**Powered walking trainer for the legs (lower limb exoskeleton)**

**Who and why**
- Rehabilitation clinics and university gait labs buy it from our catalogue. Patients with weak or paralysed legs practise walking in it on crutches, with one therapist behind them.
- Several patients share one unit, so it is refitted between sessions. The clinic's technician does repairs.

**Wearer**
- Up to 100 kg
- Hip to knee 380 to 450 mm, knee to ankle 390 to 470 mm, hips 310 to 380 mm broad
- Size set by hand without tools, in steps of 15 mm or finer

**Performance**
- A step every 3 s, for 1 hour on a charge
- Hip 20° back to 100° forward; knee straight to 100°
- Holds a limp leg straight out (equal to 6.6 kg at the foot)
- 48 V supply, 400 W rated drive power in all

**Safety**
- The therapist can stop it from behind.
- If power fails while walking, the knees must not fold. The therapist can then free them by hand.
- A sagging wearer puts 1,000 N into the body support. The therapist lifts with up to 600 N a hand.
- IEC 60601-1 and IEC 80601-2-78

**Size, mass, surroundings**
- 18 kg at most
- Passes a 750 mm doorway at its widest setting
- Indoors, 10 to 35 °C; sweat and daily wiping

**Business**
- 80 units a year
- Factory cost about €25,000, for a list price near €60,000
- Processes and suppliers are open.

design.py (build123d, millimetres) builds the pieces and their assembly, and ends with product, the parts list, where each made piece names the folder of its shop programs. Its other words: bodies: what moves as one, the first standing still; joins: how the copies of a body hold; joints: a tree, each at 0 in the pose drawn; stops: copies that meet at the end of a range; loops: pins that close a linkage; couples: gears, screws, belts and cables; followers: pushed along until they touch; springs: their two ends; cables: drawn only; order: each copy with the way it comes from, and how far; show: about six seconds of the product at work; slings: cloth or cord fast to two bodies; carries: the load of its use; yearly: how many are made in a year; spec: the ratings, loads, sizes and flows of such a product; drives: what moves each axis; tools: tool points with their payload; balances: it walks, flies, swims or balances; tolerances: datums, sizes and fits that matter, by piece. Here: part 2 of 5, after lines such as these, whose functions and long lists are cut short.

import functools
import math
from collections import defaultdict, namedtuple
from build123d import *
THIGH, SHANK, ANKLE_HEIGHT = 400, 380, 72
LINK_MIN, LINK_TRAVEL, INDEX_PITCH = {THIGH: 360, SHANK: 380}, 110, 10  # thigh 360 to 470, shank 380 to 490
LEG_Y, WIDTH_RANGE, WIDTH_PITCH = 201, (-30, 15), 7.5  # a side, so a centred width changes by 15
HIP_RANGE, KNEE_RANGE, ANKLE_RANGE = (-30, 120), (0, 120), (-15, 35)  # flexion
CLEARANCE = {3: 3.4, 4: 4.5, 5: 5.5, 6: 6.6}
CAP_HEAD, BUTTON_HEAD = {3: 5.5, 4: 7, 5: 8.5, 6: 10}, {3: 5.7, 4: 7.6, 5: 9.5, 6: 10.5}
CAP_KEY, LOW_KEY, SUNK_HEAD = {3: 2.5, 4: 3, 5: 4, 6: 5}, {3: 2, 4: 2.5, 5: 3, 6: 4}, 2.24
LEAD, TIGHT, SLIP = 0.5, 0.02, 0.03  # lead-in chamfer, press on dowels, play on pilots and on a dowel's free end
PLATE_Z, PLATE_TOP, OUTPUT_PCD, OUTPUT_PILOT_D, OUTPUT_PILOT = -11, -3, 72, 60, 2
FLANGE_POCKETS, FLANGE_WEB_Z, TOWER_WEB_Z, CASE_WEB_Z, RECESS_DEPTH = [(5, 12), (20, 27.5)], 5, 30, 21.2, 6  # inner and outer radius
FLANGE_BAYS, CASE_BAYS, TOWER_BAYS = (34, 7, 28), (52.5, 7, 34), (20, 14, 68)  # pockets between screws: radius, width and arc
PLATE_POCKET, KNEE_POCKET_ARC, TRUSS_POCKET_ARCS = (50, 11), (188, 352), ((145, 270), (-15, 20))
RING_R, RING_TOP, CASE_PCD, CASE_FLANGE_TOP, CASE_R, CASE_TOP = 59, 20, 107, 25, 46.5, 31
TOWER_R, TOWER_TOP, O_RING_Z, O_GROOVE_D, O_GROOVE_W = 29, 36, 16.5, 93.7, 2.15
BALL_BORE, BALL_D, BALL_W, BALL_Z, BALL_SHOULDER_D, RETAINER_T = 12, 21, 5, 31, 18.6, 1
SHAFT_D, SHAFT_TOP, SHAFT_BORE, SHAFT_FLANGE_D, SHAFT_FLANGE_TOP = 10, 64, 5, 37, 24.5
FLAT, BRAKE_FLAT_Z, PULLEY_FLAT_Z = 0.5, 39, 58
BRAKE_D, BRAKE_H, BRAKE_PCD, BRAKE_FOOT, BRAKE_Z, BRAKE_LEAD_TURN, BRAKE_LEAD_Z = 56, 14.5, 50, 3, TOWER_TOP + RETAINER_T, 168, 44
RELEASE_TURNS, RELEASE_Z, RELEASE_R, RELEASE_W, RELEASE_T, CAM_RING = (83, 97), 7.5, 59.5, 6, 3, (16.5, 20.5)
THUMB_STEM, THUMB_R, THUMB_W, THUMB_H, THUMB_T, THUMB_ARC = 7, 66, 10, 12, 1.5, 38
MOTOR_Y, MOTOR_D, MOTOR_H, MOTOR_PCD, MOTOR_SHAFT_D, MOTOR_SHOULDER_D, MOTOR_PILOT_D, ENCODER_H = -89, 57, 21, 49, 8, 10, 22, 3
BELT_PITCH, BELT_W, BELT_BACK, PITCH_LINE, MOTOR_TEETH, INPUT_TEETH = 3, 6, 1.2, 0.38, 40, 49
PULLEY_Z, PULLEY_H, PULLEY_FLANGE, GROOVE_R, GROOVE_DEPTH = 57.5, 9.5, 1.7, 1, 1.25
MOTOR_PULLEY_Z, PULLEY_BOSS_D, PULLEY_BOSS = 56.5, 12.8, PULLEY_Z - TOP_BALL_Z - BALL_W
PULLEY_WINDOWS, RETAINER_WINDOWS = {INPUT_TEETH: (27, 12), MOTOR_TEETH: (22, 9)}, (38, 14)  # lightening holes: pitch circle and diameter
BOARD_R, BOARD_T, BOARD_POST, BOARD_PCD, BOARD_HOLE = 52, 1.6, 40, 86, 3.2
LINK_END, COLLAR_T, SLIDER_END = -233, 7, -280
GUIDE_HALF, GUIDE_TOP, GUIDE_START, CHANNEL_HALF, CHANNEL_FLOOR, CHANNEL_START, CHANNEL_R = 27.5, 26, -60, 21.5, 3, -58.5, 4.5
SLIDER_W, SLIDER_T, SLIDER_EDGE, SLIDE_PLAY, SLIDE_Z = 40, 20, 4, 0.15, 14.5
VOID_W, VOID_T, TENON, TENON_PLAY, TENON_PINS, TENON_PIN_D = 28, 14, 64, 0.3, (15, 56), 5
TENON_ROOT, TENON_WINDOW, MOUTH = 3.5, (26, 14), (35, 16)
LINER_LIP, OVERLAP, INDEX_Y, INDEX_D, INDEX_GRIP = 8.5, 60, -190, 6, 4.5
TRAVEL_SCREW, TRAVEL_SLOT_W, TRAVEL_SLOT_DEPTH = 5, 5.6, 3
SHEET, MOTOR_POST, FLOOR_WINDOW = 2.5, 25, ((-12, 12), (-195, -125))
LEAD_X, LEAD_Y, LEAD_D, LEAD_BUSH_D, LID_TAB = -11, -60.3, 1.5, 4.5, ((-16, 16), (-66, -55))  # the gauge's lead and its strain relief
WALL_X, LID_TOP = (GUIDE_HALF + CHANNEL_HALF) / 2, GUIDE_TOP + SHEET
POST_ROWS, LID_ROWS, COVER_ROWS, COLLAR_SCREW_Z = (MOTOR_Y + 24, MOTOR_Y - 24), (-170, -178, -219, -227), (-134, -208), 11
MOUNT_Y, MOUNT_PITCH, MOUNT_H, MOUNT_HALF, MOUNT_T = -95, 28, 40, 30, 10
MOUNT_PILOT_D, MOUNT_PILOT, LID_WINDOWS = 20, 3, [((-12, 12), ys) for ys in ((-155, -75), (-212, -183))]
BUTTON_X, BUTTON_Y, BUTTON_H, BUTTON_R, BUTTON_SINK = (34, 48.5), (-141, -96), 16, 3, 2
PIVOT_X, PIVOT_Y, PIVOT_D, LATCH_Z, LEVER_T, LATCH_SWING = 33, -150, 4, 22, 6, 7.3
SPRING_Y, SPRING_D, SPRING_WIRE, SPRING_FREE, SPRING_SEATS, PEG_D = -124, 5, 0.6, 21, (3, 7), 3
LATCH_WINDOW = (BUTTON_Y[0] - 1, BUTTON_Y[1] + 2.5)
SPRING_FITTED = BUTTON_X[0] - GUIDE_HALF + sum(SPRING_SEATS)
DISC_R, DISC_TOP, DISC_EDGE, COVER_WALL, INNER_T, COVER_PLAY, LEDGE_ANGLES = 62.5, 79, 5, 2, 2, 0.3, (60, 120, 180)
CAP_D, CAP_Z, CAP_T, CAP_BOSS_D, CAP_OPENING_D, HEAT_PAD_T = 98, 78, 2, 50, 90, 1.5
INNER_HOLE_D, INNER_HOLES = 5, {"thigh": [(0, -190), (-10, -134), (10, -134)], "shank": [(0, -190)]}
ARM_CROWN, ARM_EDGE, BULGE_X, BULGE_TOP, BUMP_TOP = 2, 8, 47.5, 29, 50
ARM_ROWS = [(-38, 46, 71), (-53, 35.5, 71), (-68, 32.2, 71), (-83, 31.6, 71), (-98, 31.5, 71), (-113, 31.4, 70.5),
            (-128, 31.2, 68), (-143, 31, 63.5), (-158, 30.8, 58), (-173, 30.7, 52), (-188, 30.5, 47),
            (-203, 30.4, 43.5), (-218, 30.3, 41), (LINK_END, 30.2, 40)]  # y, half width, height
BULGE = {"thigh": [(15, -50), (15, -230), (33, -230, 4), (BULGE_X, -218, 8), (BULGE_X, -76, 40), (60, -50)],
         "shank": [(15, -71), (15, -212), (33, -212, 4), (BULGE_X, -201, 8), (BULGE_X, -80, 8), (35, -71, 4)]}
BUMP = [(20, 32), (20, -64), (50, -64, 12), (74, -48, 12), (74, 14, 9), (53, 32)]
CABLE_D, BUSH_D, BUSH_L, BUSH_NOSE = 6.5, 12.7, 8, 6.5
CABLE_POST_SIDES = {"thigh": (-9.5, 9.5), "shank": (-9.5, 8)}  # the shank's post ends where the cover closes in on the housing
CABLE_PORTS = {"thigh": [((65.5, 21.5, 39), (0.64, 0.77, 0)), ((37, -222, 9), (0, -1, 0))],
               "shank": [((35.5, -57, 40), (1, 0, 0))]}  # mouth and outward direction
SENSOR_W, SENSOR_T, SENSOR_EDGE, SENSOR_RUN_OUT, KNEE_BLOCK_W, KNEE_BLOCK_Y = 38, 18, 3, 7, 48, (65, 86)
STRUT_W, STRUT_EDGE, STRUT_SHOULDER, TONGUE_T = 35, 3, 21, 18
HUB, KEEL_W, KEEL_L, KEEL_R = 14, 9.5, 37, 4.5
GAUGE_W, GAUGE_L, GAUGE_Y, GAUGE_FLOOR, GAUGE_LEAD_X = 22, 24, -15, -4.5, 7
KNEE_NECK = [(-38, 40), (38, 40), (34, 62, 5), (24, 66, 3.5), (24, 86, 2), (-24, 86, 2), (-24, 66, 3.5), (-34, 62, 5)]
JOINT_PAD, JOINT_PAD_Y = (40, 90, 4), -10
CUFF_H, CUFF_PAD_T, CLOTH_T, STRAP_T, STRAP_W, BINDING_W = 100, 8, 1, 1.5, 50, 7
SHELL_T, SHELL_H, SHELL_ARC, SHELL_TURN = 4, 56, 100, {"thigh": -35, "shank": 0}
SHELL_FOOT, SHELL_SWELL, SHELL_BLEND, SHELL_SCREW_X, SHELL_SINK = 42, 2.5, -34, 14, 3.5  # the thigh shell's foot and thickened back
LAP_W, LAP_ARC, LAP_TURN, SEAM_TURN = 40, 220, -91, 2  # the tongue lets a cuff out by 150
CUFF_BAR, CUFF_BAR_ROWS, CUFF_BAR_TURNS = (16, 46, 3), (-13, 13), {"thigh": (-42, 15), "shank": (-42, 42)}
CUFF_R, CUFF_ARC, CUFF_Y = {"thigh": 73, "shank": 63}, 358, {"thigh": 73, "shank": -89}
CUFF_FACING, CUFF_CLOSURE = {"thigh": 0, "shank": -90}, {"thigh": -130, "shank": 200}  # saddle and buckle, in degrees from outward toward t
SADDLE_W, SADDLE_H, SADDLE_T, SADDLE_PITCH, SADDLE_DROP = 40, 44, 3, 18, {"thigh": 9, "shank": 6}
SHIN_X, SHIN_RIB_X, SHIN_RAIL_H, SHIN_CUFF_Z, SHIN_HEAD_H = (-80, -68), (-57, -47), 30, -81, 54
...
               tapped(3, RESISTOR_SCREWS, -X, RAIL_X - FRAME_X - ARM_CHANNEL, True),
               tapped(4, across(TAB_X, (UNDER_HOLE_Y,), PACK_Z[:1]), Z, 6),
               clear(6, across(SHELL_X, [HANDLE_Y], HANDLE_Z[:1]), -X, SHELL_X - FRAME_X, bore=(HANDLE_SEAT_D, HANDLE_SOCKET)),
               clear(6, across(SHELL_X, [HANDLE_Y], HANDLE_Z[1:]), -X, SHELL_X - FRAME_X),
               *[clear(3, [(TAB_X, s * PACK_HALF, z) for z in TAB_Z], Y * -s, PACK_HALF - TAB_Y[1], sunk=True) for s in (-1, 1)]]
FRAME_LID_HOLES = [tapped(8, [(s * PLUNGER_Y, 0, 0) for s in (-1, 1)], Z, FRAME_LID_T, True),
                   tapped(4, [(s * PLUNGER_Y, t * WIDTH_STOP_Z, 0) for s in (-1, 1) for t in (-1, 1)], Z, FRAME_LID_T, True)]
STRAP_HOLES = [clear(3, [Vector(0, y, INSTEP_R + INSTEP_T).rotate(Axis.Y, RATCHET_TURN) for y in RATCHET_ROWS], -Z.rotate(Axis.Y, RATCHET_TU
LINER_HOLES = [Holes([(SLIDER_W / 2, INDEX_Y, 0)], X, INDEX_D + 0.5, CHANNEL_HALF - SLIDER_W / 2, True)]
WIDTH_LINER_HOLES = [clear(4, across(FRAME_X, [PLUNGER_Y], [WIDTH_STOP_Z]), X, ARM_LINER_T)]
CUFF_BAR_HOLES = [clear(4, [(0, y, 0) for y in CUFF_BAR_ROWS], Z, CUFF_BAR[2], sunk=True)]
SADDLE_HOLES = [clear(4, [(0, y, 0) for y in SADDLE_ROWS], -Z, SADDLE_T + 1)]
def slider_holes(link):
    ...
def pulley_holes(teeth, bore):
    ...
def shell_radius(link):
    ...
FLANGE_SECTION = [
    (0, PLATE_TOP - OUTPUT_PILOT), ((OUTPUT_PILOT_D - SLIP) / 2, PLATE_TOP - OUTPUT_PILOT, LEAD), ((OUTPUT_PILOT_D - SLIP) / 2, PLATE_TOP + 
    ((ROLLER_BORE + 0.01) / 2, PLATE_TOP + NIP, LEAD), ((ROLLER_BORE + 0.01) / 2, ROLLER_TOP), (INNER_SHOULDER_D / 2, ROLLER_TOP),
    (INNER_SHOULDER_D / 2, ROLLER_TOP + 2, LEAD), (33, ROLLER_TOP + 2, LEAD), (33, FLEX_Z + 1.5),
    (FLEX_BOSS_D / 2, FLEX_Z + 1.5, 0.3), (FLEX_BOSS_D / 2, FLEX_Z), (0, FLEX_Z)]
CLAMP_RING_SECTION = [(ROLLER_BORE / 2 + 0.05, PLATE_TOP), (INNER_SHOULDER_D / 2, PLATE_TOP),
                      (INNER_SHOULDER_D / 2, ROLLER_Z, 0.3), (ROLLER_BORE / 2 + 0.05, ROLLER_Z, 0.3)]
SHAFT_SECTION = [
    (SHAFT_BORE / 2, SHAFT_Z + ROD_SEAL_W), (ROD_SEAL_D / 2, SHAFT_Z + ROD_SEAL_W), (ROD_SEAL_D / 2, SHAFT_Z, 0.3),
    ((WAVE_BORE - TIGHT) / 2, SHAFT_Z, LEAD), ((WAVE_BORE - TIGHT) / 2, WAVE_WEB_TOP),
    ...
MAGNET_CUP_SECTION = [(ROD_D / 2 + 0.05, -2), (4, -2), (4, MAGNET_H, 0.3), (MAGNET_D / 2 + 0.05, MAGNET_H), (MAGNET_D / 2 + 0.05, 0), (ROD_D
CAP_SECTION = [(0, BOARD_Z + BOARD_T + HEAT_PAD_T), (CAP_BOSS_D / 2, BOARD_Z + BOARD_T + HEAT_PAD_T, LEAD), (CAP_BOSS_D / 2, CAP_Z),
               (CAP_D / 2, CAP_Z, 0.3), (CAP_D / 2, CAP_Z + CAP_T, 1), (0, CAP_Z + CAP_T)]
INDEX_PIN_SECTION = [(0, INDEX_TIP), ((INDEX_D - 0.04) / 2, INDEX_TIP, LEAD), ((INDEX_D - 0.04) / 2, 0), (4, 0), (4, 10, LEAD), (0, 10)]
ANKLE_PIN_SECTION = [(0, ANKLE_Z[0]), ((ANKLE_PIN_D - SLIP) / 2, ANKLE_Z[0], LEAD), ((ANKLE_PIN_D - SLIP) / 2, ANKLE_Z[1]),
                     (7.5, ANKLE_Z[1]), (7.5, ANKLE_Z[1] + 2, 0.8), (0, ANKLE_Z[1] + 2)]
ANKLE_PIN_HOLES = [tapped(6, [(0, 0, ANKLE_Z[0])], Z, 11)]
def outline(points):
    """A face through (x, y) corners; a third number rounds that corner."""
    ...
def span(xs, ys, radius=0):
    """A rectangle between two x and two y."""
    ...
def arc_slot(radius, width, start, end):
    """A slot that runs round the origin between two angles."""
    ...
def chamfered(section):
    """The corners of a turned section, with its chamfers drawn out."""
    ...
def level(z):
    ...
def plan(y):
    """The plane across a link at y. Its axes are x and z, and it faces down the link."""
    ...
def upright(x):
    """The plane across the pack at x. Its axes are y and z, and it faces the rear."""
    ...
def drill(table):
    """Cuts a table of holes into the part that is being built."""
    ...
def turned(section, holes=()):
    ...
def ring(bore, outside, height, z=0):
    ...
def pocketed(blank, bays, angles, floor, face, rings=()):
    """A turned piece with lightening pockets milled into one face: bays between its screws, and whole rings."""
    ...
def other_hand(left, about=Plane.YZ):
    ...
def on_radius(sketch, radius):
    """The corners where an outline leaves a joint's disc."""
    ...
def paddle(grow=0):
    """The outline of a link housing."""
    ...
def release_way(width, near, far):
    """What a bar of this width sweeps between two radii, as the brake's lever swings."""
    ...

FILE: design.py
def make_release_slide():
    # While a thumb holds it over, the knee's brake is open without power; its shield covers the slot in the cover
    with BuildPart() as thumb:
        with BuildSketch(Plane.XZ.rotated((0, 0, -THUMB_ARC / 2))):
            add(span((DISC_R + COVER_PLAY, DISC_R + COVER_PLAY + THUMB_T), (-THUMB_H / 2, THUMB_H / 2)))
        revolve(axis=Axis.Z, revolution_arc=THUMB_ARC)
        with BuildSketch():
            add(span((DISC_R + 1, THUMB_R), (-THUMB_W / 2, THUMB_W / 2), 0.5))
        extrude(amount=THUMB_H / 2, both=True)
        with BuildSketch(upright(RELEASE_R)):
            Rectangle(THUMB_STEM, THUMB_STEM)
        extrude(amount=THUMB_R - RELEASE_R)
        drill([clear(3, [X * THUMB_R], -X, THUMB_R - RELEASE_R, sunk=True)])
    return thumb.part


def make_output_flange():
    return pocketed(turned(FLANGE_SECTION, FLANGE_HOLES), FLANGE_BAYS, spaced(4, 45), FLANGE_WEB_Z, PLATE_Z, FLANGE_POCKETS)


def make_clamp_ring():
    return turned(CLAMP_RING_SECTION)


def make_bearing_retainer():
    with BuildPart() as retainer:
        with BuildSketch():
            Circle(TOWER_R - 0.5)
            Circle(BALL_SHOULDER_D / 2, mode=Mode.SUBTRACT)
            with Locations(*at_level(BRAKE_SCREWS, 0)):
                Circle(CLEARANCE[3] / 2, mode=Mode.SUBTRACT)
            with PolarLocations(RETAINER_WINDOWS[0] / 2, 6):
                Circle(RETAINER_WINDOWS[1] / 2, mode=Mode.SUBTRACT)
        extrude(amount=RETAINER_T)
    return retainer.part


def flats(d, z, angles):
    with BuildSketch(level(z)) as waste:
        for angle in angles:
            with Locations(Rot(0, 0, angle)):
                add(span((d / 2 - FLAT, d), (-d / 2, d / 2)))
    return waste.sketch


def make_input_shaft():
    blank, cuts = turned(SHAFT_SECTION, SHAFT_HOLES), [flats(BALL_BORE, BRAKE_FLAT_Z, [90]), flats(SHAFT_D, PULLEY_FLAT_Z, screw_angles(INPUT_TEETH))]
    with BuildPart() as shaft:
        add(blank)
        for cut in cuts:  # flats for the brake's hub and the pulley's two set screws
            extrude(cut, amount=SHAFT_TOP, mode=Mode.SUBTRACT)
    return shaft.part


def pulley_section(teeth, bore, boss=0):
    tip, top = tip_radius(teeth), PULLEY_H + boss
    seat = [(PULLEY_BOSS_D / 2, PULLEY_H), (PULLEY_BOSS_D / 2, top)] if boss else []
    return [(bore / 2, 0, 0.3), (tip + 2, 0), (tip + 2, PULLEY_FLANGE), (tip, PULLEY_FLANGE), (tip, PULLEY_H, 0.3), *seat, (bore / 2, top, 0.3)]


def pulley(teeth, bore, boss=0):
    # HTD 3M pulley with one flange; the pair's flanges face each other across the belt
    blank = turned(pulley_section(teeth, bore, boss), pulley_holes(teeth, bore))
    with BuildPart() as wheel:
        add(blank)
        with BuildSketch(level(PULLEY_FLANGE)):
            with PolarLocations(tip_radius(teeth) - GROOVE_DEPTH + 2 * GROOVE_R, teeth, 90):
                SlotOverall(4 * GROOVE_R, 2 * GROOVE_R)
        extrude(amount=PULLEY_H, mode=Mode.SUBTRACT)
    return wheel.part


def make_motor_pulley():
    return pulley(MOTOR_TEETH, MOTOR_SHAFT_D)


def make_input_pulley():
    return pulley(INPUT_TEETH, SHAFT_D, PULLEY_BOSS)  # its boss seats on the bearing's inner ring


def make_magnet_cup():
    return turned(MAGNET_CUP_SECTION)


def make_motor_plate():
    with BuildPart() as plate:
        with BuildSketch():
            RectangleRounded(MOTOR_D, MOTOR_D + 4, 4)
            Circle(MOTOR_PILOT_D / 2 + 0.15, mode=Mode.SUBTRACT)
            with Locations(*MOTOR_SCREWS):
                Circle(CLEARANCE[3] / 2, mode=Mode.SUBTRACT)
            with Locations(*in_walls([y - MOTOR_Y for y in POST_ROWS], 0)):  # slots that tension the belt
                SlotOverall(CLEARANCE[3] + 2, CLEARANCE[3], rotation=90, mode=Mode.SUBTRACT)
        extrude(amount=SHEET)
    return plate.part


def make_drive_board():
    with BuildPart() as board:
        Cylinder(BOARD_R, BOARD_T, align=BASE)
        with Locations(*at_level(BOARD_POSTS, 0)):
            Hole(BOARD_HOLE / 2)
    return board.part


# The slide and its latch
def make_guide_lid():
    with BuildPart() as lid:
        with BuildSketch():
            add(span((-GUIDE_HALF, GUIDE_HALF), (LINK_END + 0.5, GUIDE_START - 0.5), 2))
            add(span(*LID_TAB, 1))
            with Locations((0, -CASE_PCD / 2)):  # room for the gear case's screw
                Circle(5, mode=Mode.SUBTRACT)
            with Locations((LEAD_X, LEAD_Y), (-LEAD_X, LEAD_Y)):  # keyhole of the lead's strain relief, on either leg
                Circle(LEAD_BUSH_D / 2, mode=Mode.SUBTRACT)
                Rectangle(SHEET, 10, align=(Align.CENTER, Align.MIN), mode=Mode.SUBTRACT)
            add([span(*window, 6) for window in LID_WINDOWS], mode=Mode.SUBTRACT)
            with Locations(*[(s * GUIDE_HALF, y) for y in POST_ROWS + COVER_ROWS for s in (-1, 1)]):
                SlotCenterToCenter(2 * (GUIDE_HALF - WALL_X), CLEARANCE[3], mode=Mode.SUBTRACT)
        extrude(amount=SHEET)
        drill(GUIDE_LID_HOLES)
    return lid.part


def make_liner():
    with BuildPart() as liner:
        with BuildSketch(plan(CHANNEL_START - CHANNEL_R)):
            add(span((CHANNEL_HALF - LINER_LIP, CHANNEL_HALF), (CHANNEL_FLOOR - SLIDE_Z, GUIDE_TOP - SLIDE_Z)))
            Rectangle(SLIDER_W, SLIDER_T, mode=Mode.SUBTRACT)
        extrude(amount=CHANNEL_START - CHANNEL_R - LINK_END)
        drill(LINER_HOLES)
    return liner.part


def slider_section(stock=0.0):
    """The extrusion's eight corners; its flats carry stock for milling."""
    w, t, edge = (SLIDER_W - SLIDE_PLAY) / 2 + stock, (SLIDER_T - SLIDE_PLAY) / 2 + stock, SLIDER_EDGE + 2 * stock
    return chamfered([(-w, -t, edge), (w, -t, edge), (w, t, edge), (-w, t, edge)])


def slider(link):
    rows = index_rows(link)
    with BuildPart() as bar:
        with BuildSketch(plan(slider_length(link))):
            add(outline(slider_section()))
            Rectangle(VOID_W, VOID_T, mode=Mode.SUBTRACT)
        extrude(amount=slider_length(link))
        with BuildSketch(plan(TENON_ROOT)):  # mouth that clears the tenon's root
            RectangleRounded(*MOUTH, 3)
        extrude(amount=TENON_ROOT, mode=Mode.SUBTRACT)
        with BuildSketch(upright(-SLIDER_W / 2)):  # groove of the travel screw
            with Locations(((rows[0] + rows[-1]) / 2, 0)):
                SlotOverall(LINK_TRAVEL + TRAVEL_SCREW, TRAVEL_SLOT_W)
        extrude(amount=TRAVEL_SLOT_DEPTH, mode=Mode.SUBTRACT)
        drill(slider_holes(link))
    return bar.part


def make_thigh_slider():
    return slider(THIGH)


def make_shank_slider():
    return slider(SHANK)


def make_collar():
    _, half, height = ARM_ROWS[-1]
    with BuildPart() as collar:
        with BuildSketch(plan(0)):
            add(outline([(-half, -INNER_T, 2), (half, -INNER_T, 2), (half, height - 1, ARM_EDGE), (-half, height - 1, ARM_EDGE)]))
            with Locations((0, SLIDE_Z)):
                RectangleRounded(SLIDER_W + 1, SLIDER_T + 1, 3.5, mode=Mode.SUBTRACT)
        extrude(amount=COLLAR_T)
        chamfer(collar.faces().sort_by(Axis.Y)[0].outer_wire().edges(), 1)
        drill(COLLAR_HOLES)
    return collar.part


def make_latch():
    """A rocker: the button is pressed forward, and the slot in its tail draws the index pin back."""
    (back, face), (low, high) = BUTTON_X, BUTTON_Y
    root = face - BUTTON_SINK - BUTTON_R
    with BuildPart() as latch:
        with BuildSketch():  # the end near the pivot lies under the cover's face, so that leaning on it frees nothing
            add(outline([(x, y, BUTTON_R) for x, y in ((back, low), (face - BUTTON_SINK, low), (face, high), (back, high))]))
        extrude(amount=BUTTON_H / 2, both=True)
        chamfer(latch.edges().group_by(Axis.Z)[0] + latch.edges().group_by(Axis.Z)[-1], 1)
        with BuildSketch():  # lever
            add(outline([(back, low + 8), (back, low, 4), (PIVOT_X - 4.5, PIVOT_Y + 3, 4), (PIVOT_X - 4, INDEX_Y - 6, 3),
                         (PIVOT_X + 4, INDEX_Y - 6, 3), (PIVOT_X + 7, low, 3.5), (root, low), (root, low + 8)]))
            with Locations((PIVOT_X, INDEX_Y)):
                SlotOverall(PEG_D + 2.5, PEG_D + 0.1, rotation=90, mode=Mode.SUBTRACT)
        extrude(amount=LEVER_T / 2, both=True)
        drill(LATCH_HOLES)
    return latch.part


def make_index_pin():
    return turned(INDEX_PIN_SECTION, INDEX_PIN_HOLES)


def make_latch_spring():
    return ring(SPRING_D - 2 * SPRING_WIRE, SPRING_D, SPRING_FITTED)


# Covers
def arm_section(y, half, height, inset):
    half, height = half - inset, height - inset
    with BuildSketch(plan(y)) as section:
        with BuildLine():
            Polyline((-half, height - ARM_CROWN), (-half, -5), (half, -5), (half, height - ARM_CROWN))
            ThreePointArc((half, height - ARM_CROWN), (0, height), (-half, height - ARM_CROWN))
        make_face()
        fillet(section.vertices().group_by(Axis.Y)[-1], ARM_EDGE - inset)
    return section.sketch


def mound(points, height, edge, inset):
    with BuildPart() as lump:
        with BuildSketch(level(-5)):
            add(outline(points))
            if inset:
                offset(amount=-inset)
        extrude(amount=height - inset + 5)
        fillet(lump.edges().group_by(Axis.Z)[-1], edge - inset)
    return lump.part


@functools.cache
def skin(link, inset=0):
    """The outer body of a thigh or shank cover, or with an inset the room in it."""
    sections = [arm_section(*row, inset) for row in ARM_ROWS]
    mounds = [mound(BULGE[link], BULGE_TOP, 3, inset)] + ([mound(BUMP, BUMP_TOP, 5, inset)] if link == "thigh" else [])
    with BuildPart() as body:
        with Locations((0, 0, -5)):
            Cylinder(DISC_R - inset, DISC_TOP + 5 - 2 * inset, align=BASE, rotation=(0, 0, 90))
        fillet(body.edges().sort_by(Axis.Z)[-1], DISC_EDGE - inset)
        loft(sections)
        add(mounds)
    return body.part


def ports(link, depth=0):
    """Planes across a link's cable ports, with x toward the seam between the covers."""
    return [Plane(mouth, -Z, way).offset(-depth) for mouth, way in CABLE_PORTS[link]]


@functools.cache
def outer_cover(link):
    outside, room = skin(link), skin(link, COVER_WALL)
    with BuildPart() as hollow:
        add(room)
        with Locations(*[(s * GUIDE_HALF, y, LID_TOP) for y in COVER_ROWS for s in (-1, 1)]):  # bosses of the inserts
            Box(15, 9, 8, align=BASE, mode=Mode.SUBTRACT)
        with Locations(*[Rot(0, 0, a) * Pos(RING_R, 0, CASE_FLANGE_TOP) for a in LEDGE_ANGLES]):  # ribs that stand on the gear case
            Box(6, 3, DISC_TOP, align=BASE, mode=Mode.SUBTRACT)
    with BuildPart() as cover:
        add(outside)
        add(hollow.part, mode=Mode.SUBTRACT)
        split(bisect_by=Plane.XY)
        with Locations((0, 0, CAP_Z)):  # seat of the cap
            Cylinder(CAP_D / 2 + COVER_PLAY, CAP_T, align=BASE, mode=Mode.SUBTRACT)
            Cylinder(CAP_OPENING_D / 2, 10, mode=Mode.SUBTRACT)
        with BuildSketch():  # window of the latch
            add(span((GUIDE_HALF, BUTTON_X[1] + 2), LATCH_WINDOW))
        extrude(amount=LATCH_Z + BUTTON_H / 2 + 0.7, mode=Mode.SUBTRACT)
        for port in ports(link, BUSH_L):  # open slots: the cover lifts off its cables
            with BuildSketch(port):
                with Locations((30, 0)):
                    SlotCenterToCenter(60, BUSH_D + 2 * COVER_PLAY)
            extrude(amount=20, mode=Mode.SUBTRACT)
        with Locations(*in_walls(COVER_ROWS, LID_TOP)):
            Cylinder(2, 6, align=BASE, mode=Mode.SUBTRACT)
        if link == "shank":
            with BuildSketch(level(BRAKE_Z + RELEASE_Z)):  # slot of the brake's release slide
                add(release_way(THUMB_STEM + 2 * LEAD, RING_R - 5, THUMB_R))
            extrude(amount=THUMB_STEM / 2 + LEAD, both=True, mode=Mode.SUBTRACT)
    return cover.part


def cable_post(link, port):
    # Holds a strain relief just inside the outer cover, and closes the slot under it
    outside, room, height = skin(link), skin(link, COVER_WALL + COVER_PLAY), port.origin.Z
    with BuildPart() as key:
        with BuildSketch(port):
            add(span((3, height), (-BUSH_D / 2, BUSH_D / 2)))
        extrude(amount=18)
        add(outside, mode=Mode.INTERSECT)
    with BuildPart() as post:
        with BuildSketch(port):
            add(span((-8.5, height), CABLE_POST_SIDES[link]))
        extrude(amount=11)
        add(room, mode=Mode.INTERSECT)
        add(key.part)
        with BuildSketch():
            add(paddle(0.4))
        extrude(amount=DISC_TOP, mode=Mode.SUBTRACT)
        with Locations(port):
            Cylinder(BUSH_D / 2, 40, mode=Mode.SUBTRACT)
    return post.part


@functools.cache
def inner_cover(link):
    """Open toward the joint, so that it comes off with the joint assembled."""
    foot, posts = section(skin(link), Plane.XY), [cable_post(link, port) for port in ports(link, BUSH_NOSE)]
    with BuildPart() as cover:
        extrude(foot, amount=INNER_T, dir=-Z)
        with BuildSketch():
            Circle(RING_R - 2)
            add(span((-DISC_TOP, 0 if link == "thigh" else DISC_TOP), (-44, DISC_TOP)))
            add(span((0, DISC_TOP), (BUMP[0][1] - 2, DISC_TOP)))
            with Locations(*INNER_HOLES[link]):
                Circle(INNER_HOLE_D / 2)
            if link == "shank":  # notch of the shin arm
                add(span((-DISC_R, MOUNT_HALF + COVER_PLAY), (MOUNT_Y - MOUNT_H / 2 - 0.5, MOUNT_Y + MOUNT_H / 2 + 0.5)))
        extrude(amount=-INNER_T, mode=Mode.SUBTRACT)
        with BuildSketch():  # tongue under the latch
            add(span((BULGE_X - COVER_WALL, BULGE_X), (LATCH_WINDOW[0] + COVER_PLAY, LATCH_WINDOW[1] - COVER_PLAY)))
        extrude(amount=LATCH_Z - BUTTON_H / 2 - 0.7)
        if link == "shank":
            with BuildSketch():  # ribs that bridge the notch
                with Locations(*[(s * (GUIDE_HALF + 1), MOUNT_Y) for s in (-1, 1)]):
                    Rectangle(1.4, MOUNT_H + 26)
            extrude(amount=10)
        add(posts)
        drill([clear(3, in_walls(COVER_ROWS, -INNER_T), Z, INNER_T)])
    return cover.part


def make_left_thigh_cover():
    return outer_cover("thigh")


def make_right_thigh_cover():
    return other_hand(outer_cover("thigh"))


def make_left_shank_cover():
    return outer_cover("shank")


def make_right_shank_cover():
    return other_hand(outer_cover("shank"))


def make_left_thigh_inner_cover():
    return inner_cover("thigh")


def make_right_thigh_inner_cover():
    return other_hand(inner_cover("thigh"))


def make_left_shank_inner_cover():
    return inner_cover("shank")


def make_right_shank_inner_cover():
    return other_hand(inner_cover("shank"))


def make_cap():
    return turned(CAP_SECTION)


# Below the sliders
def tenon():
    # The plug in a slider, with fillets at its root. Two pins carry the drive's moment, and glue on the bare faces fills the play
    half, root = (VOID_W - TENON_PLAY) / 2, (VOID_W - TENON_PLAY) / 2 + TENON_ROOT
    with BuildPart() as plug:
        with BuildSketch():
            add(outline(chamfered([(-half, 0), (half, 0), (half, TENON, 1), (-half, TENON, 1)])))
            add(span((-root, root), (0, TENON_ROOT)))
            with Locations((-root, TENON_ROOT), (root, TENON_ROOT)):
                Circle(TENON_ROOT, mode=Mode.SUBTRACT)
            with Locations((0, sum(TENON_PINS) / 2)):
                SlotOverall(*TENON_WINDOW, rotation=90, mode=Mode.SUBTRACT)
        extrude(amount=(VOID_T - TENON_PLAY) / 2, both=True)
    return plug.part


def gauge_pocket():
    # Room for the strain gauge bridge, and a groove for its lead on either leg, kept free of glue so that both can be renewed
    with BuildSketch(level(GAUGE_FLOOR)) as pocket:
        with Locations((0, GAUGE_Y)):
            RectangleRounded(GAUGE_W, GAUGE_L, 3.5)
        for x in (-GAUGE_LEAD_X, GAUGE_LEAD_X):
            add(span((x - 2, x + 2), (GAUGE_Y, TENON)))
    return pocket.sketch


def make_thigh_sensor():
    plug, pocket = tenon(), gauge_pocket()
    low, high = (y - SENSOR_REACH for y in KNEE_BLOCK_Y)
    with BuildPart() as sensor:
        with BuildSketch():
            add(outline([(-SENSOR_W / 2, 0), (-SENSOR_W / 2, high, 3.5), (-KNEE_BLOCK_W / 2, high), (-KNEE_BLOCK_W / 2, low),
                         (KNEE_BLOCK_W / 2, low), (KNEE_BLOCK_W / 2, high), (SENSOR_W / 2, high, 3.5), (SENSOR_W / 2, 0)]))
        extrude(amount=SENSOR_T / 2, both=True)
        with BuildSketch(plan(0)):  # bevels, which run out before the block
            with Locations(*[(s * SENSOR_W / 2, SENSOR_T / 2) for s in (-1, 1)]):
                RegularPolygon(SENSOR_EDGE, 4)
        extrude(amount=-high - SENSOR_RUN_OUT, mode=Mode.SUBTRACT)
        with Locations(*[(s * (SENSOR_W / 2 + LEAD), high + SENSOR_RUN_OUT, SENSOR_T / 2) for s in (-1, 1)]):
            Cone(0, SENSOR_EDGE + LEAD, SENSOR_EDGE + LEAD, align=HANG, mode=Mode.SUBTRACT)
        with BuildSketch(level(PLATE_TOP - SLIDE_Z)):
            add(span((-KNEE_BLOCK_W / 2, KNEE_BLOCK_W / 2), (low, high)))
        extrude(amount=SENSOR_HOLES[1].depth)
        chamfer(sensor.edges().group_by(Axis.Z)[-1], 1.5)
        add(plug)
        extrude(pocket, amount=-SLIDER_T, mode=Mode.SUBTRACT)
        drill(SENSOR_HOLES)
    return sensor.part

def make_shank_strut():
    plug, pocket = tenon(), gauge_pocket()
    eye = -SHANK - SLIDER_END
    with BuildPart() as strut:
        with BuildSketch():
            add(span((-STRUT_W / 2, STRUT_W / 2), (eye + STRUT_SHOULDER, 0)))
        extrude(amount=SLIDER_T / 2, both=True)
        chamfer(strut.edges().filter_by(Axis.Y), STRUT_EDGE)
        with BuildSketch():  # tongue; its keel presses the ankle block and meets the stops
            add(outline([(-STRUT_W / 2, eye + STRUT_SHOULDER), (-HUB, eye - HUB, 10), (0, eye - HUB, 3.5), (0, eye - KEEL_L, KEEL_R),
                         (KEEL_W, eye - KEEL_L, KEEL_R), (STRUT_W / 2, eye + STRUT_SHOULDER)]))
        extrude(amount=TONGUE_T / 2, both=True)
        with Locations(*[Plane((s * (STRUT_W / 2 + LEAD), eye + STRUT_SHOULDER, t * (SLIDER_T / 2 - STRUT_EDGE - LEAD + SLIP)), z_dir=Z * t) for s in (-1, 1) for t in (-1, 1)]):
            Cone(0, STRUT_EDGE, STRUT_EDGE, align=BASE, mode=Mode.SUBTRACT)  # run-outs of the chamfers
        add(plug)
        extrude(pocket, amount=-SLIDER_T, mode=Mode.SUBTRACT)
        drill(STRUT_HOLES)
    return strut.part


def pilot_recess():
    # The seat of the output flange's pilot in a hip or knee plate
    floor, r = PLATE_TOP - RECESS_DEPTH, OUTPUT_PILOT_D / 2
    return turned([(0, floor), (r, floor), (r, PLATE_TOP - LEAD), (r + LEAD, PLATE_TOP), (0, PLATE_TOP)])


def make_knee_plate():
    recess = pilot_recess()
    with BuildPart() as plate:
        with BuildSketch(level(PLATE_Z)) as shape:
            Circle(RING_R)
            add(outline(KNEE_NECK))
            fillet(on_radius(shape, RING_R), 8)
        extrude(amount=PLATE_TOP - PLATE_Z)
        add(recess, mode=Mode.SUBTRACT)
        with BuildSketch(level(PLATE_TOP)):  # lightening pocket
            add(arc_slot(*PLATE_POCKET, *KNEE_POCKET_ARC))
        extrude(amount=-RECESS_DEPTH, mode=Mode.SUBTRACT)
        drill(KNEE_PLATE_HOLES)
    return plate.part


def make_joint_pad():
    with BuildPart() as pad:
        with BuildSketch():
            RectangleRounded(*JOINT_PAD[:2], 8)
        extrude(amount=JOINT_PAD[2])
    return pad.part


# Cuffs, round the y axis, with the shell toward +z
def wrap(radius, thickness, height, arc, turn=0):
    with BuildPart() as band:
        with BuildSketch(Plane.XY.rotated((0, turn - 90 - arc / 2, 0))):
            add(span((radius, radius + thickness), (-height / 2, height / 2)))
        revolve(axis=Axis.Y, revolution_arc=arc)
    return band.part


def shell_holes(link):
    inside, over = shell_radius(link) - SHELL_T, 0.2
    bars = [Z.rotate(Axis.Y, SHELL_TURN[link] + turn) for turn in CUFF_BAR_TURNS[link]]
    rows = [s * (y + SADDLE_DROP[link]) for y in CUFF_BAR_ROWS for s in (-1, 1)]  # for the clamp bars of either leg
    wall = SHELL_T + (7 if link == "thigh" else over)

    def sunk(places, lift):
        return clear(4, [(x, y, inside - lift) for x, y in places], Z, lift + SHELL_T + SADDLE_T)._replace(sink=4 * SUNK_HEAD + 2 * lift)

    return [sunk([(0, y) for y in SADDLE_ROWS], over), *([sunk(THIGH_CUFF_SCREWS[2:], SHELL_SINK)] if link == "thigh" else []),
            *[tapped(4, [way * (inside - over) + Y * y for y in rows], way, wall + over, True) for way in bars]]


def bar_turns(link):
    """Where the clamp bars lie, in degrees from the middle of the cuff's cloth."""
    return [(CUFF_FACING[link] + SHELL_TURN[link] + turn - CUFF_CLOSURE[link] - SEAM_TURN) % 360 - 180 for turn in CUFF_BAR_TURNS[link]]


def clamped_layer(link, radius, thickness, height):
    blank, ways = wrap(radius, thickness, height, CUFF_ARC), [Z.rotate(Axis.Y, turn) for turn in bar_turns(link)]
    with BuildPart() as layer:
        add(blank)
        drill([clear(4, [way * (radius - 1) + Y * y for y in CUFF_BAR_ROWS], way, thickness + 2) for way in ways])
    return layer.part


def make_cuff_bar():
    with BuildPart() as bar:  # clamps cloth and strap to the shell, under the pad
        with BuildSketch():
            RectangleRounded(*CUFF_BAR[:2], 4)
        extrude(amount=CUFF_BAR[2])
        drill(CUFF_BAR_HOLES)
    return bar.part


def make_shank_cuff_saddle():
    with BuildPart() as saddle:
        with BuildSketch(plan(SADDLE_H / 2)):
            add(span((-SADDLE_W / 2, SADDLE_W / 2), (-3 * SADDLE_T, 0)))
            with Locations((0, -SADDLE_T - shell_radius("shank"))):
                Circle(shell_radius("shank"), mode=Mode.SUBTRACT)
        extrude(amount=SADDLE_H)
        drill(SADDLE_HOLES)
    return saddle.part


def thigh_shell_section():
    """The extrusion's section: a curved arm that thickens toward its flat foot."""
    def at(radius, turn, lift=0):
        return radius * math.sin(math.radians(turn)), radius * math.cos(math.radians(turn)) + lift

    outside, tip, half = shell_radius("thigh"), SHELL_TURN["thigh"] - SHELL_ARC / 2, SHELL_FOOT / 2
    inside, sole = outside - SHELL_T, outside + SADDLE_T
    heel, blend = at(inside, math.degrees(math.asin(half / inside))), at(outside, SHELL_BLEND, SHELL_SWELL)
    with BuildSketch(plan(0)) as profile:
        with BuildLine():
            Polyline(heel, (half, sole), (-half, sole), blend)
            RadiusArc(blend, at(outside, tip, SHELL_SWELL), -outside)
            Line(at(outside, tip, SHELL_SWELL), at(inside, tip))
            RadiusArc(at(inside, tip), heel, inside)
        make_face()
        fillet(profile.vertices().sort_by(Axis.Y)[:2], 1)
    return profile.sketch


def make_thigh_cuff_shell():
    # Four screws draw its foot onto the knee plate, metal on metal
    profile = thigh_shell_section()
    with BuildPart() as shell:
        extrude(profile, amount=SHELL_H / 2, both=True)
        drill(shell_holes("thigh"))
    return shell.part


def make_shank_cuff_shell():
    blank = wrap(CUFF_R["shank"] + STRAP_T, SHELL_T, SHELL_H, SHELL_ARC)
    with BuildPart() as shell:
        add(blank)
        drill(shell_holes("shank"))
    return shell.part


def make_thigh_cuff_pad():
    return wrap(CUFF_R["thigh"] - CLOTH_T - CUFF_PAD_T, CUFF_PAD_T, CUFF_H, CUFF_ARC)


def make_shank_cuff_pad():
    return wrap(CUFF_R["shank"] - CLOTH_T - CUFF_PAD_T, CUFF_PAD_T, CUFF_H, CUFF_ARC)


def make_thigh_cuff_cloth():
    return clamped_layer("thigh", CUFF_R["thigh"] - CLOTH_T, CLOTH_T, CUFF_H)


def make_shank_cuff_cloth():
    return clamped_layer("shank", CUFF_R["shank"] - CLOTH_T, CLOTH_T, CUFF_H)


def make_thigh_cuff_strap():
    return clamped_layer("thigh", CUFF_R["thigh"], STRAP_T, STRAP_W)


def make_shank_cuff_strap():
    return clamped_layer("shank", CUFF_R["shank"], STRAP_T, STRAP_W)


def make_thigh_cuff_tongue():
    return wrap(CUFF_R["thigh"] + STRAP_T, STRAP_T, LAP_W, LAP_ARC)


def make_shank_cuff_tongue():
    return wrap(CUFF_R["shank"] + STRAP_T, STRAP_T, LAP_W, LAP_ARC)


def make_thigh_cuff_binding():
    return wrap(CUFF_R["thigh"], CLOTH_T, BINDING_W, CUFF_ARC)


def make_shank_cuff_binding():
    return wrap(CUFF_R["shank"], CLOTH_T, BINDING_W, CUFF_ARC)


def make_shin_arm():
    half = [(MOUNT_HALF, MOUNT_H / 2, 2), (SHIN_RIB_X[1], MOUNT_H / 2, 3.5), (SHIN_RIB_X[1], SHIN_HEAD_H / 2), (SHIN_X[0] + 6, SHIN_HEAD_H / 2, 2),
            (SHIN_X[0] + 6, SHIN_RAIL_H / 2 + 3, 3.5), (SHIN_X[0], SHIN_RAIL_H / 2, 2)]
    with BuildPart() as arm:
        with BuildSketch():
            add(outline(half + [(p[0], -p[1], *p[2:]) for p in half[::-1]]))
        extrude(amount=-MOUNT_T)
        with BuildSketch():
            add(span(SHIN_RIB_X, (-SHIN_HEAD_H / 2, SHIN_HEAD_H / 2)))
        extrude(amount=MOUNT_PILOT)
        Cylinder(MOUNT_PILOT_D / 2 - SLIP, MOUNT_PILOT, align=BASE)  # pilot that takes the cuff's push
        drill(SHIN_ARM_HOLES)
    return arm.part


def make_shin_rail():
    (front, back), end, sole = SHIN_X, SHIN_CUFF_Z - SADDLE_W / 2, -MOUNT_T - SHIN_FOOT_T
    with BuildPart() as rail:
        with BuildSketch(plan(0)):  # its foot takes a third screw, 35 from the other two
            add(outline([(front, -MOUNT_T), (SHIN_FOOT_X, -MOUNT_T), (SHIN_FOOT_X, sole, 2), (back, sole, SHIN_GUSSET), (back, end), (front, end, 6)]))
        extrude(amount=SHIN_RAIL_H / 2, both=True)
        drill(SHIN_RAIL_HOLES)
    return rail.part


def bow(end, rear, half, bend, zs, thickness):
    """Cloth that runs from hip to hip behind the wearer."""
    with BuildPart() as band:
        with BuildSketch(level(zs[0])):
            for inset, mode in ((0, Mode.ADD), (thickness, Mode.SUBTRACT)):
                x, y, r = rear - inset, half - inset, bend - inset
                add(outline([(end, -y), (x, -y, r), (x, y, r), (end, y)]), mode=mode)
        extrude(amount=zs[1] - zs[0])
    return band.part


def make_seat_band():
    """A padded band under the wearer's buttocks. A webbing hanger is sewn to both faces of each end."""
    blank = bow(min(BAND_TAB)[0], BAND_REAR, BAND_HALF, BAND_BEND, BAND_Z, BAND_T)
    with BuildPart() as band:
        add(blank)
        with BuildSketch(Plane.XZ):
            add(outline(BAND_TAB + [(BAND_REAR + 1, z) for z in BAND_Z[::-1]]))
        extrude(amount=BAND_HALF + 1, both=True, mode=Mode.INTERSECT)
    return band.part


def make_seat_band_binding():
    # Tape that hems the band's upper or lower edge
    return bow(BAND_CORNER_X, BAND_REAR + CLOTH_T, BAND_HALF + CLOTH_T, BAND_BEND + CLOTH_T, (0, BINDING_W), CLOTH_T)


def make_band_hanger():
    # Webbing that is folded round the anchor's bar and box-stitched through the band
    with BuildPart() as hanger:
        with BuildSketch(plan(0)):
            for radius, mode in ((ANCHOR_T / 2 + WEBBING_T, Mode.ADD), (ANCHOR_T / 2, Mode.SUBTRACT)):
                Circle(radius, mode=mode)
                add(span((0, ANCHOR_BAR + HANGER_LAP), (-radius, radius)), mode=mode)
        extrude(amount=HANGER_W / 2, both=True)
    return hanger.part


def anchor(xs, width, webbing, holes):
    with BuildPart() as plate:
        with BuildSketch():
            add(span(xs, (-width / 2, width / 2), 5))
            with Locations((xs[1] - ANCHOR_BAR - ANCHOR_SLOT / 2, 0)):
                RectangleRounded(ANCHOR_SLOT, webbing + 2, 1, mode=Mode.SUBTRACT)
        extrude(amount=ANCHOR_T)
        drill(holes)
    return plate.part


def make_band_anchor():
    return anchor(BAND_ANCHOR_R, BAND_ANCHOR_W, HANGER_W, BAND_ANCHOR_HOLES)


def make_waist_anchor():
    return anchor(WAIST_ANCHOR_X, WAIST_ANCHOR_H, WAIST_W, WAIST_ANCHOR_HOLES)


def hip_pad_outline():
    half, low, high = JOINT_PAD[0] / 2, JOINT_PAD_Y - JOINT_PAD[1] / 2, JOINT_PAD_Y + JOINT_PAD[1] / 2
    over_anchor = [(*on_hanger(HANGER_R - ANCHOR_SLOT, s * BAND_ANCHOR_W / 2), 4) for s in (-1, 1)]
    return outline([(-half, high, 8), (-half, low, 8), *over_anchor, (RING_R - 4, high, 30)])


def make_hip_underlay():
    with BuildPart() as underlay:  # level with the band's anchor
        with BuildSketch():
            add(hip_pad_outline())
            add(span((BAND_ANCHOR_R[0] - 1, 2 * RING_R), (-BAND_ANCHOR_W / 2 - 1, BAND_ANCHOR_W / 2 + 1), 6), rotation=HANGER_TURN, mode=Mode.SUBTRACT)
        extrude(amount=ANCHOR_T / 2, both=True)
    return underlay.part


def make_hip_pad():
    with BuildPart() as pad:  # covers the band's anchor and its sunk screws
        with BuildSketch():
            add(hip_pad_outline())
        extrude(amount=HIP_PAD_T / 2, both=True)
    return pad.part


def make_flank_pad():
    with BuildPart() as pad:  # covers the belt's anchor and the arm clamp's sunk screws
        with BuildSketch():
            RectangleRounded(*FLANK_PAD[:2], 6)
        extrude(amount=FLANK_PAD[2])
    return pad.part


# Ankle and foot
def ankle_outline(bottom):
    """The side of the ankle fork."""
    return outline([(ANKLE_X[0], bottom), (ANKLE_X[1], bottom), (ANKLE_X[1], -21), (21, -10, 8), (19, 18, 16), (-20, 18, 16), (-18, -12, 8), (ANKLE_X[0], -32)])


def stop_wall(low, high, angle, ys):
    """Points at these heights on a flank of the keel, with the ankle at one end of its range."""
    a, b = (Vector(p).rotate(Axis.Z, angle) for p in (low, high))
    return [(a.X + (b.X - a.X) * (y - a.Y) / (b.Y - a.Y), y) for y in ys]


def keel_back(angle, ys):
    """The same on the keel's rear flank, which the stance stop meets."""
    return stop_wall((KEEL_W, -KEEL_L), (STRUT_W / 2, STRUT_SHOULDER), angle, ys)


def keel_room():
    # The keel swings between two stop walls, and under it the ankle block slides on the footplate
    front, roof, under = BLOCK_X[0] - BLOCK_STROKE, FINGER_TOP + 1, -ANKLE_HEIGHT
    toe_down = stop_wall((0, -KEEL_L), (0, 0), ANKLE_RANGE[0], (FORK_FLOOR[0], roof))
    corner, toe_up = keel_back(ANKLE_RANGE[1], (-26, FORK_FLOOR[1]))
    return outline([(-50, 30), (-50, FORK_FLOOR[0]), *toe_down, (front, roof, 3.5), (front, under), (BLOCK_X[1], under), (BLOCK_X[1], BLOCK_TOP, 3.5),
                    (10, BLOCK_TOP), (10, -KEEL_L), (18, -KEEL_L, 10), (*corner, 3.5), toe_up, (50, FORK_FLOOR[1]), (50, 30)])


def make_left_ankle_bracket():
    side = ankle_outline(2 - ANKLE_HEIGHT)
    with BuildPart() as bracket:
        extrude(level(FORK_Z[0]) * side, amount=ANKLE_Z[1] - FORK_Z[0], dir=Z)
        with BuildSketch(level(FORK_Z[0])):
            add(keel_room())
        extrude(amount=FORK_Z[1] - FORK_Z[0], mode=Mode.SUBTRACT)
        with BuildSketch(level(FORK_Z[0])):  # rebate of the footplate
            add(span((-50, 50), (-ANKLE_HEIGHT, FOOT_TOP)))
        extrude(amount=SKIRT_Z - FORK_Z[0], mode=Mode.SUBTRACT)
        drill(BRACKET_HOLES)
    return bracket.part


def make_right_ankle_bracket():
    return other_hand(make_left_ankle_bracket())


def make_ankle_cheek():
    side = ankle_outline(FOOT_TOP)
    with BuildPart() as cheek:
        extrude(side, amount=CHEEK_T / 2, both=True)
        drill(CHEEK_HOLES)
    return cheek.part


def make_ankle_pin():
    return turned(ANKLE_PIN_SECTION, ANKLE_PIN_HOLES)


def make_ankle_block():
    # A sprung plunger. Its finger presses squarely on the keel, 32.5 under the pin, until the foot is level
    (front, rear), top, bottom = BLOCK_X, BLOCK_TOP - BLOCK_PLAY, FOOT_TOP + BLOCK_PLAY
    with BuildPart() as block:
        with BuildSketch():
            add(outline([(front, bottom, 1), (rear, bottom, 1), (rear, top, 4), (0, top, 3.5), (0, FINGER_TOP, 1), (front, FINGER_TOP, 4)]))
        extrude(amount=(FORK_Z[1] - FORK_Z[0]) / 2 - BLOCK_PLAY, both=True)
        drill(BLOCK_HOLES)
    return block.part


def make_ankle_spring():
    return ring(LIFT_D - 2 * LIFT_WIRE, LIFT_D, LIFT_FITTED)  # 78 N as fitted: 2.5 Nm with the foot level


def foot_outline():
    heel, fore = HEEL_W / 2, FOOT_W / 2
    return outline([(TOE_X, FOOT_Z - fore, 40), (-100, FOOT_Z - fore, 100), (-60, FOOT_Z - heel, 60), (HEEL_X, FOOT_Z - heel, 28),
                    (HEEL_X, FOOT_Z + heel, 28), (ANKLE_X[1], FOOT_Z + heel, 3.5), (ANKLE_X[1], SKIRT_Z, 1), (ANKLE_X[0], SKIRT_Z, 1),
                    (ANKLE_X[0], FOOT_Z + heel, FOOT_ROOT_R), (-60, FOOT_Z + heel, 60), (-100, FOOT_Z + fore, 100), (TOE_X, FOOT_Z + fore, 50)])


def make_left_footplate():
    with BuildPart() as plate:
        with BuildSketch(plan(FOOT_TOP)):
            add(foot_outline())
        extrude(amount=FOOT_T)
        with BuildSketch(plan(FOOT_TOP - FOOT_SKIN)):  # pockets between ribs, under the sole
            for x0, x1, reach in FOOT_POCKETS:
                for s in (-1, 1):
                    add(span((x0, x1), (FOOT_Z + 3 * s, FOOT_Z + reach * s), 12))
        extrude(amount=FOOT_T, mode=Mode.SUBTRACT)
        drill(FOOTPLATE_HOLES)
    return plate.part


def make_right_footplate():
    return other_hand(make_left_footplate())


def make_sole():
    with BuildPart() as sole:
        with BuildSketch(plan(SOLE_T / 2)):
            add(foot_outline())
        extrude(amount=SOLE_T)
    return sole.part


def tread(patch):
    with BuildPart() as rubber:
        with BuildSketch(plan(TREAD_T / 2)):
            add(patch)
        extrude(amount=TREAD_T)
    return rubber.part


def make_toe_tread():
    return tread(span(TOE_TREAD_X, (FOOT_Z - TREAD_W / 2, FOOT_Z + TREAD_W / 2), 12))


def make_heel_tread():
    inner, outer = FOOT_Z - TREAD_W / 2, FOOT_Z + TREAD_W / 2
    return tread(outline([(ANKLE_X[0], inner, 12), (HEEL_TREAD_X, inner, 12), (HEEL_TREAD_X, outer, 12), (ANKLE_X[1], outer, 4),
                          (ANKLE_X[1], SKIRT_Z, 1), (ANKLE_X[0], SKIRT_Z, 1)]))


def make_left_heel_cup():
    with BuildPart() as cup:
        with BuildSketch(plan(20)):
            for half, radius, mode in ((INSTEP_R, HEEL_BEND + HEEL_WALL, Mode.ADD), (HEEL_W / 2, HEEL_BEND, Mode.SUBTRACT)):
                rear = HEEL_X - 1 - INSTEP_R + half
                add(outline([(-60, FOOT_Z - half), (rear, FOOT_Z - half, radius), (rear, FOOT_Z + half, radius), (-60, FOOT_Z + half)]), mode=mode)
        extrude(amount=ANKLE_HEIGHT + 20)
        with BuildSketch():
            add(outline(HEEL_SIDE))
        extrude(amount=2 * FOOT_Z, mode=Mode.INTERSECT)
        lining = [f for f in cup.faces() if f.center().X > HEEL_X - HEEL_BEND and abs(f.normal_at().Y) < 0.01 and f.normal_at().X < 0]
        fillet([e for f in lining for e in f.edges().filter_by(Axis.Y, reverse=True)], HEEL_EDGE)  # the rims and the slot, where the heel lies
        with BuildSketch(plan(FOOT_TOP)):  # notch for the footplate's tab, bevelled over its root
            root, front, rear, edge = ANKLE_X[0] - FOOT_ROOT_R, ANKLE_X[0] - HEEL_NOTCH, ANKLE_X[1] + HEEL_NOTCH, FOOT_Z + HEEL_W / 2
            add(outline([(root, FOOT_Z), (root, edge), (front, edge + HEEL_NOTCH), (front, 0), (rear, 0), (rear, FOOT_Z)]))
        extrude(amount=FOOT_T + SOLE_T, mode=Mode.SUBTRACT)
        drill([clear(4, HEEL_SCREWS[s], Z * s, HEEL_WALL) for s in (-1, 1)])
        drill([Holes([(*INSTEP_PIVOT, 0)], -Z, 5, -2 * FOOT_Z)])
    return cup.part


def make_right_heel_cup():
    return other_hand(make_left_heel_cup())


def strap_leg(x, width):
    """The straight end of an instep strap, with its eye."""
    end = -INSTEP_LEG - INSTEP_W / 2
    with BuildPart() as leg:
        with BuildSketch(upright(x)):
            add(outline([(-width / 2, 0), (-width / 2, end, INSTEP_END_R), (width / 2, end, INSTEP_END_R), (width / 2, 0)]))
            with Locations((0, -INSTEP_LEG)):
                Circle(CLEARANCE[4] / 2, mode=Mode.SUBTRACT)
        extrude(amount=INSTEP_T)
    return leg.part


def make_instep_strap():
    """The outer half of the instep's arch. It carries the pad and the ratchet, which takes the ladder strap."""
    parts = [wrap(INSTEP_R, INSTEP_T, INSTEP_W, INSTEP_ARC, 90 - INSTEP_ARC / 2), strap_leg(INSTEP_R, INSTEP_W)]
    with BuildPart() as strap:
        add(parts)
        drill(STRAP_HOLES)
    return strap.part


def instep_pad_width(angle):
    narrow, wide = INSTEP_PAD_W
    return narrow + (wide - narrow) * math.cos(math.radians(angle))


def make_instep_pad():
    arch = wrap(INSTEP_R - INSTEP_PAD_T, INSTEP_PAD_T, INSTEP_PAD_W[1] + 2, INSTEP_PAD_ARC)
    with BuildPart() as pad:
        for angle in range(-90, 91, 15):
            with BuildSketch(Plane.XY.rotated((0, angle - 90, 0))):
                with Locations((INSTEP_R - INSTEP_PAD_T / 2, 0)):
                    Rectangle(2 * INSTEP_PAD_T, instep_pad_width(angle))
        loft()
        add(arch, mode=Mode.INTERSECT)
    return pad.part


# Pelvis
def make_left_hip_truss():
    recess, ramp = pilot_recess(), TRUSS_CRANK_Y
    with BuildPart() as truss:
        with BuildSketch(level(PLATE_Z)) as shape:
            Circle(RING_R)
            add(outline(TRUSS))
            fillet(on_radius(shape, RING_R), 4)
            for window in TRUSS_WINDOWS:
                add(outline(window), mode=Mode.SUBTRACT)
            with Locations(BELT_SLOT[:2]):
                SlotOverall(*BELT_SLOT[2:], rotation=90, mode=Mode.SUBTRACT)
        extrude(amount=TRUSS_TOP - PLATE_Z)
        with BuildSketch(upright(0)):  # the upper part is cranked outward
            add(outline([(-DISC_R, PLATE_TOP), (ramp, PLATE_TOP), (ramp + TRUSS_CRANK, TRUSS_TOP), (-DISC_R, TRUSS_TOP)]))
            add(outline([(ramp + 4, PLATE_Z), (180, PLATE_Z), (180, TRUSS_Z), (ramp + 4 + TRUSS_CRANK, TRUSS_Z)]))
        extrude(amount=80, both=True, mode=Mode.SUBTRACT)
        add(recess, mode=Mode.SUBTRACT)
        with BuildSketch(level(PLATE_TOP)):  # lightening pocket
            add([arc_slot(*PLATE_POCKET, *arc) for arc in TRUSS_POCKET_ARCS])
        extrude(amount=-RECESS_DEPTH, mode=Mode.SUBTRACT)
        drill(TRUSS_HOLES)
    return truss.part


def make_right_hip_truss():
    return other_hand(make_left_hip_truss())


def make_left_arm_clamp():
    """A saddle: its four screws squeeze the arm onto the truss, and it covers the two dowels that carry the hip's torque."""
    rib, top = CLAMP_X[0] + CLAMP_RIB[0], CLAMP_H / 2
    half = [(CLAMP_X[0], top + CLAMP_RIB[1], 2), (rib, top + CLAMP_RIB[1]), (rib + 3, top, 7), (CLAMP_X[1], top, 2)]
    with BuildPart() as clamp:
        with BuildSketch(level(CLAMP_NIP)):  # the rib runs round its ends
            add(outline(half + [(p[0], -p[1], *p[2:]) for p in half[::-1]]))
        extrude(amount=CLAMP_T + CLAMP_RIB[1] - CLAMP_NIP)
        with BuildSketch(level(CLAMP_T)):
            add(span((rib, CLAMP_X[1]), (-CLAMP_H, CLAMP_H)))
        extrude(amount=CLAMP_RIB[1], mode=Mode.SUBTRACT)
        with BuildSketch():
            add(span(CLAMP_X, (-ARM_H / 2, ARM_H / 2)))
        extrude(amount=ARM_T, mode=Mode.SUBTRACT)
        with BuildSketch(level(CLAMP_T)):
            with Locations(CLAMP_SLOT[:2]):
                SlotOverall(*CLAMP_SLOT[2:])
        extrude(amount=-1, mode=Mode.SUBTRACT)
        drill(CLAMP_HOLES)
    return clamp.part


def make_right_arm_clamp():
    return other_hand(make_left_arm_clamp())


def make_hip_arm():
    """Runs back from the truss and turns in as the width slide. Turned over, it serves the other side."""
    front, outer, end = FRAME_X + ARM_LINER_T + SLIDE_PLAY / 2, TRUSS_TOP + ARM_T, ARM_INNER_END - LEG_Y
    rear, stop = front + ARM_BAR - SLIDE_PLAY, PLUNGER_Y - LEG_Y
    with BuildPart() as arm:
        with BuildSketch(plan(0)):
            add(outline([(CLAMP_X[0], TRUSS_TOP, 1), (front - 14, TRUSS_TOP, 10), (front, TRUSS_TOP - 14, 10), (front, end, 1), (rear, end, 1),
                         (rear, outer - ARM_CORNER, 3), (rear - ARM_CORNER, outer, 3), (CLAMP_X[0], outer, 1)]))
        extrude(amount=(ARM_H - SLIDE_PLAY) / 2, both=True)
        with BuildSketch(plan(ARM_H / 2), plan(3 - WIDTH_STOP_Z)):  # rebates of the stop screw
            add(span((front - 5, front + 9), (stop - WIDTH_RANGE[1] - 2, stop - WIDTH_RANGE[0] + 2), 3.5))
        extrude(amount=ARM_H / 2 - WIDTH_STOP_Z + 3, mode=Mode.SUBTRACT)
        drill(ARM_HOLES)
    return arm.part


def make_width_liner():
    with BuildPart() as liner:  # a channel over one edge of both hip arms, held by the stop screws
        with BuildSketch(Plane.XZ):
            edge = ARM_H / 2 + ARM_LINER_T
            add(span((FRAME_X, FRAME_X + ARM_CHANNEL), (edge - ARM_LINER_LIP, edge)))
            with Locations((FRAME_X + ARM_CHANNEL / 2, 0)):
                Rectangle(ARM_BAR, ARM_H, mode=Mode.SUBTRACT)
        extrude(amount=RAIL_HALF, both=True)
        drill(WIDTH_LINER_HOLES)
    return liner.part


def pack_face(inset=0):
    return span((inset - PACK_HALF, PACK_HALF - inset), (PACK_Z[0] + inset, PACK_Z[1] - inset), PACK_R - inset)


def make_lumbar_frame():
    with BuildPart() as frame:
        with BuildSketch(upright(FRAME_X)):
            add(pack_face())
        extrude(amount=SHELL_X - FRAME_X)
        with BuildSketch(upright(SHELL_X)):  # rail of the width slides
            add(span((-RAIL_HALF, RAIL_HALF), (ARM_Y - RAIL_H / 2, ARM_Y + RAIL_H / 2), 3))
        extrude(amount=RAIL_X - SHELL_X)
        with BuildSketch(upright(FRAME_X)):
            add(span((-PACK_HALF, PACK_HALF), (ARM_Y - ARM_H / 2 - ARM_LINER_T, ARM_Y + ARM_H / 2 + ARM_LINER_T)))
        extrude(amount=ARM_CHANNEL, mode=Mode.SUBTRACT)
        with BuildSketch(upright(FRAME_X)):  # lightening windows
            for s in (-1, 1):
                for y0, y1 in FRAME_BAYS:
                    for zs in FRAME_BAY_Z:
                        add(span((s * y0, s * y1), zs, 7))
        extrude(amount=SHELL_X - FRAME_X, mode=Mode.SUBTRACT)
        with BuildSketch(upright(SHELL_X)):  # pockets of the shell's tabs
            for s in (-1, 1):
                for z in TAB_Z:
                    add(span((s * (TAB_Y[0] - 1), s * TAB_Y[1]), (z - TAB_W / 2 - 3.5, z + TAB_W / 2 + 3.5), 3.5))
        extrude(amount=2 * (TAB_X - SHELL_X), mode=Mode.SUBTRACT)
        with BuildSketch(upright(SHELL_X)):  # a handle is located by its round lower socket, and the upper one is a slot
            with Locations(*[(s * HANDLE_Y, HANDLE_Z[1]) for s in (-1, 1)]):
                SlotCenterToCenter(2 * HANDLE_SPREAD, HANDLE_SEAT_D, rotation=90)
        extrude(amount=-HANDLE_SOCKET, mode=Mode.SUBTRACT)
        drill(FRAME_HOLES)
    return frame.part

def make_frame_lid():
    with BuildPart() as lid:
        with BuildSketch():
            RectangleRounded(2 * RAIL_HALF, RAIL_H + 6, 10)
            RectangleRounded(176, 36, 6, mode=Mode.SUBTRACT)
            with Locations(*[(y, z - ARM_Y) for _, y, z in FRAME_LID_SCREWS]):
                Circle(CLEARANCE[4] / 2, mode=Mode.SUBTRACT)
        extrude(amount=FRAME_LID_T)
        drill(FRAME_LID_HOLES)
    return lid.part


def make_back_shell():
    wells, posts, depth = [(s * PLUNGER_Y, ARM_Y) for s in (-1, 1)], [p[1:] for p in BACK_SCREWS], FRAME_X - BACK_X
    with BuildPart() as shell:
        with BuildSketch(upright(BACK_X)):
            add(pack_face())
        extrude(amount=depth)
        with BuildSketch(upright(BACK_X + BACK_WALL)):  # hollow, with two ribs and four screw posts
            add(pack_face(BACK_WALL))
            with Locations(*posts):
                Circle(7, mode=Mode.SUBTRACT)
            with Locations(*{(0, z) for _, z in posts}):
                Rectangle(2 * PACK_HALF, BACK_RIB_T, mode=Mode.SUBTRACT)
        extrude(amount=depth, mode=Mode.SUBTRACT)
        with BuildSketch(upright(BACK_X)):  # two more ribs stand on the frame's lid and carry the wearer's back
            with Locations(*[(0, z) for z in BACK_RIB_Z]):
                Rectangle(2 * PACK_HALF, BACK_RIB_T)
            with Locations(*wells):
                Rectangle(BACK_RIB_GAP, WELL_D, mode=Mode.SUBTRACT)
        extrude(amount=depth - FRAME_LID_T)
        with BuildSketch(upright(BACK_X)):  # finger room round the plungers
            with Locations(*wells):
                Circle(WELL_D / 2)
        extrude(amount=depth, mode=Mode.SUBTRACT)
        drill([clear(4, [(BACK_X, *p) for p in posts], X, depth, bore=(9, depth - 3))])
        drill([Holes(HANDLE_SCREWS, -X, CAP_HEAD[6] + 2, 7)])  # room for the heads of the handles' screws
    return shell.part


def make_back_pad():
    with BuildPart() as pad:
        with BuildSketch(upright(PAD_X)):
            add(pack_face())
            with Locations(*[(s * PLUNGER_Y, ARM_Y) for s in (-1, 1)]):
                Circle(WELL_D / 2, mode=Mode.SUBTRACT)
        extrude(amount=BACK_X - PAD_X)
    return pad.part


def roof(x=SHELL_X, y=0):
    """The pack's sloping top, with its origin over x and y."""
    slope = math.radians(SHELL_SLOPE)
    return Plane((x, y, PACK_Z[1] - 1 - (x - SHELL_X) * math.tan(slope)), x_dir=Y, z_dir=(math.sin(slope), 0, math.cos(slope)))
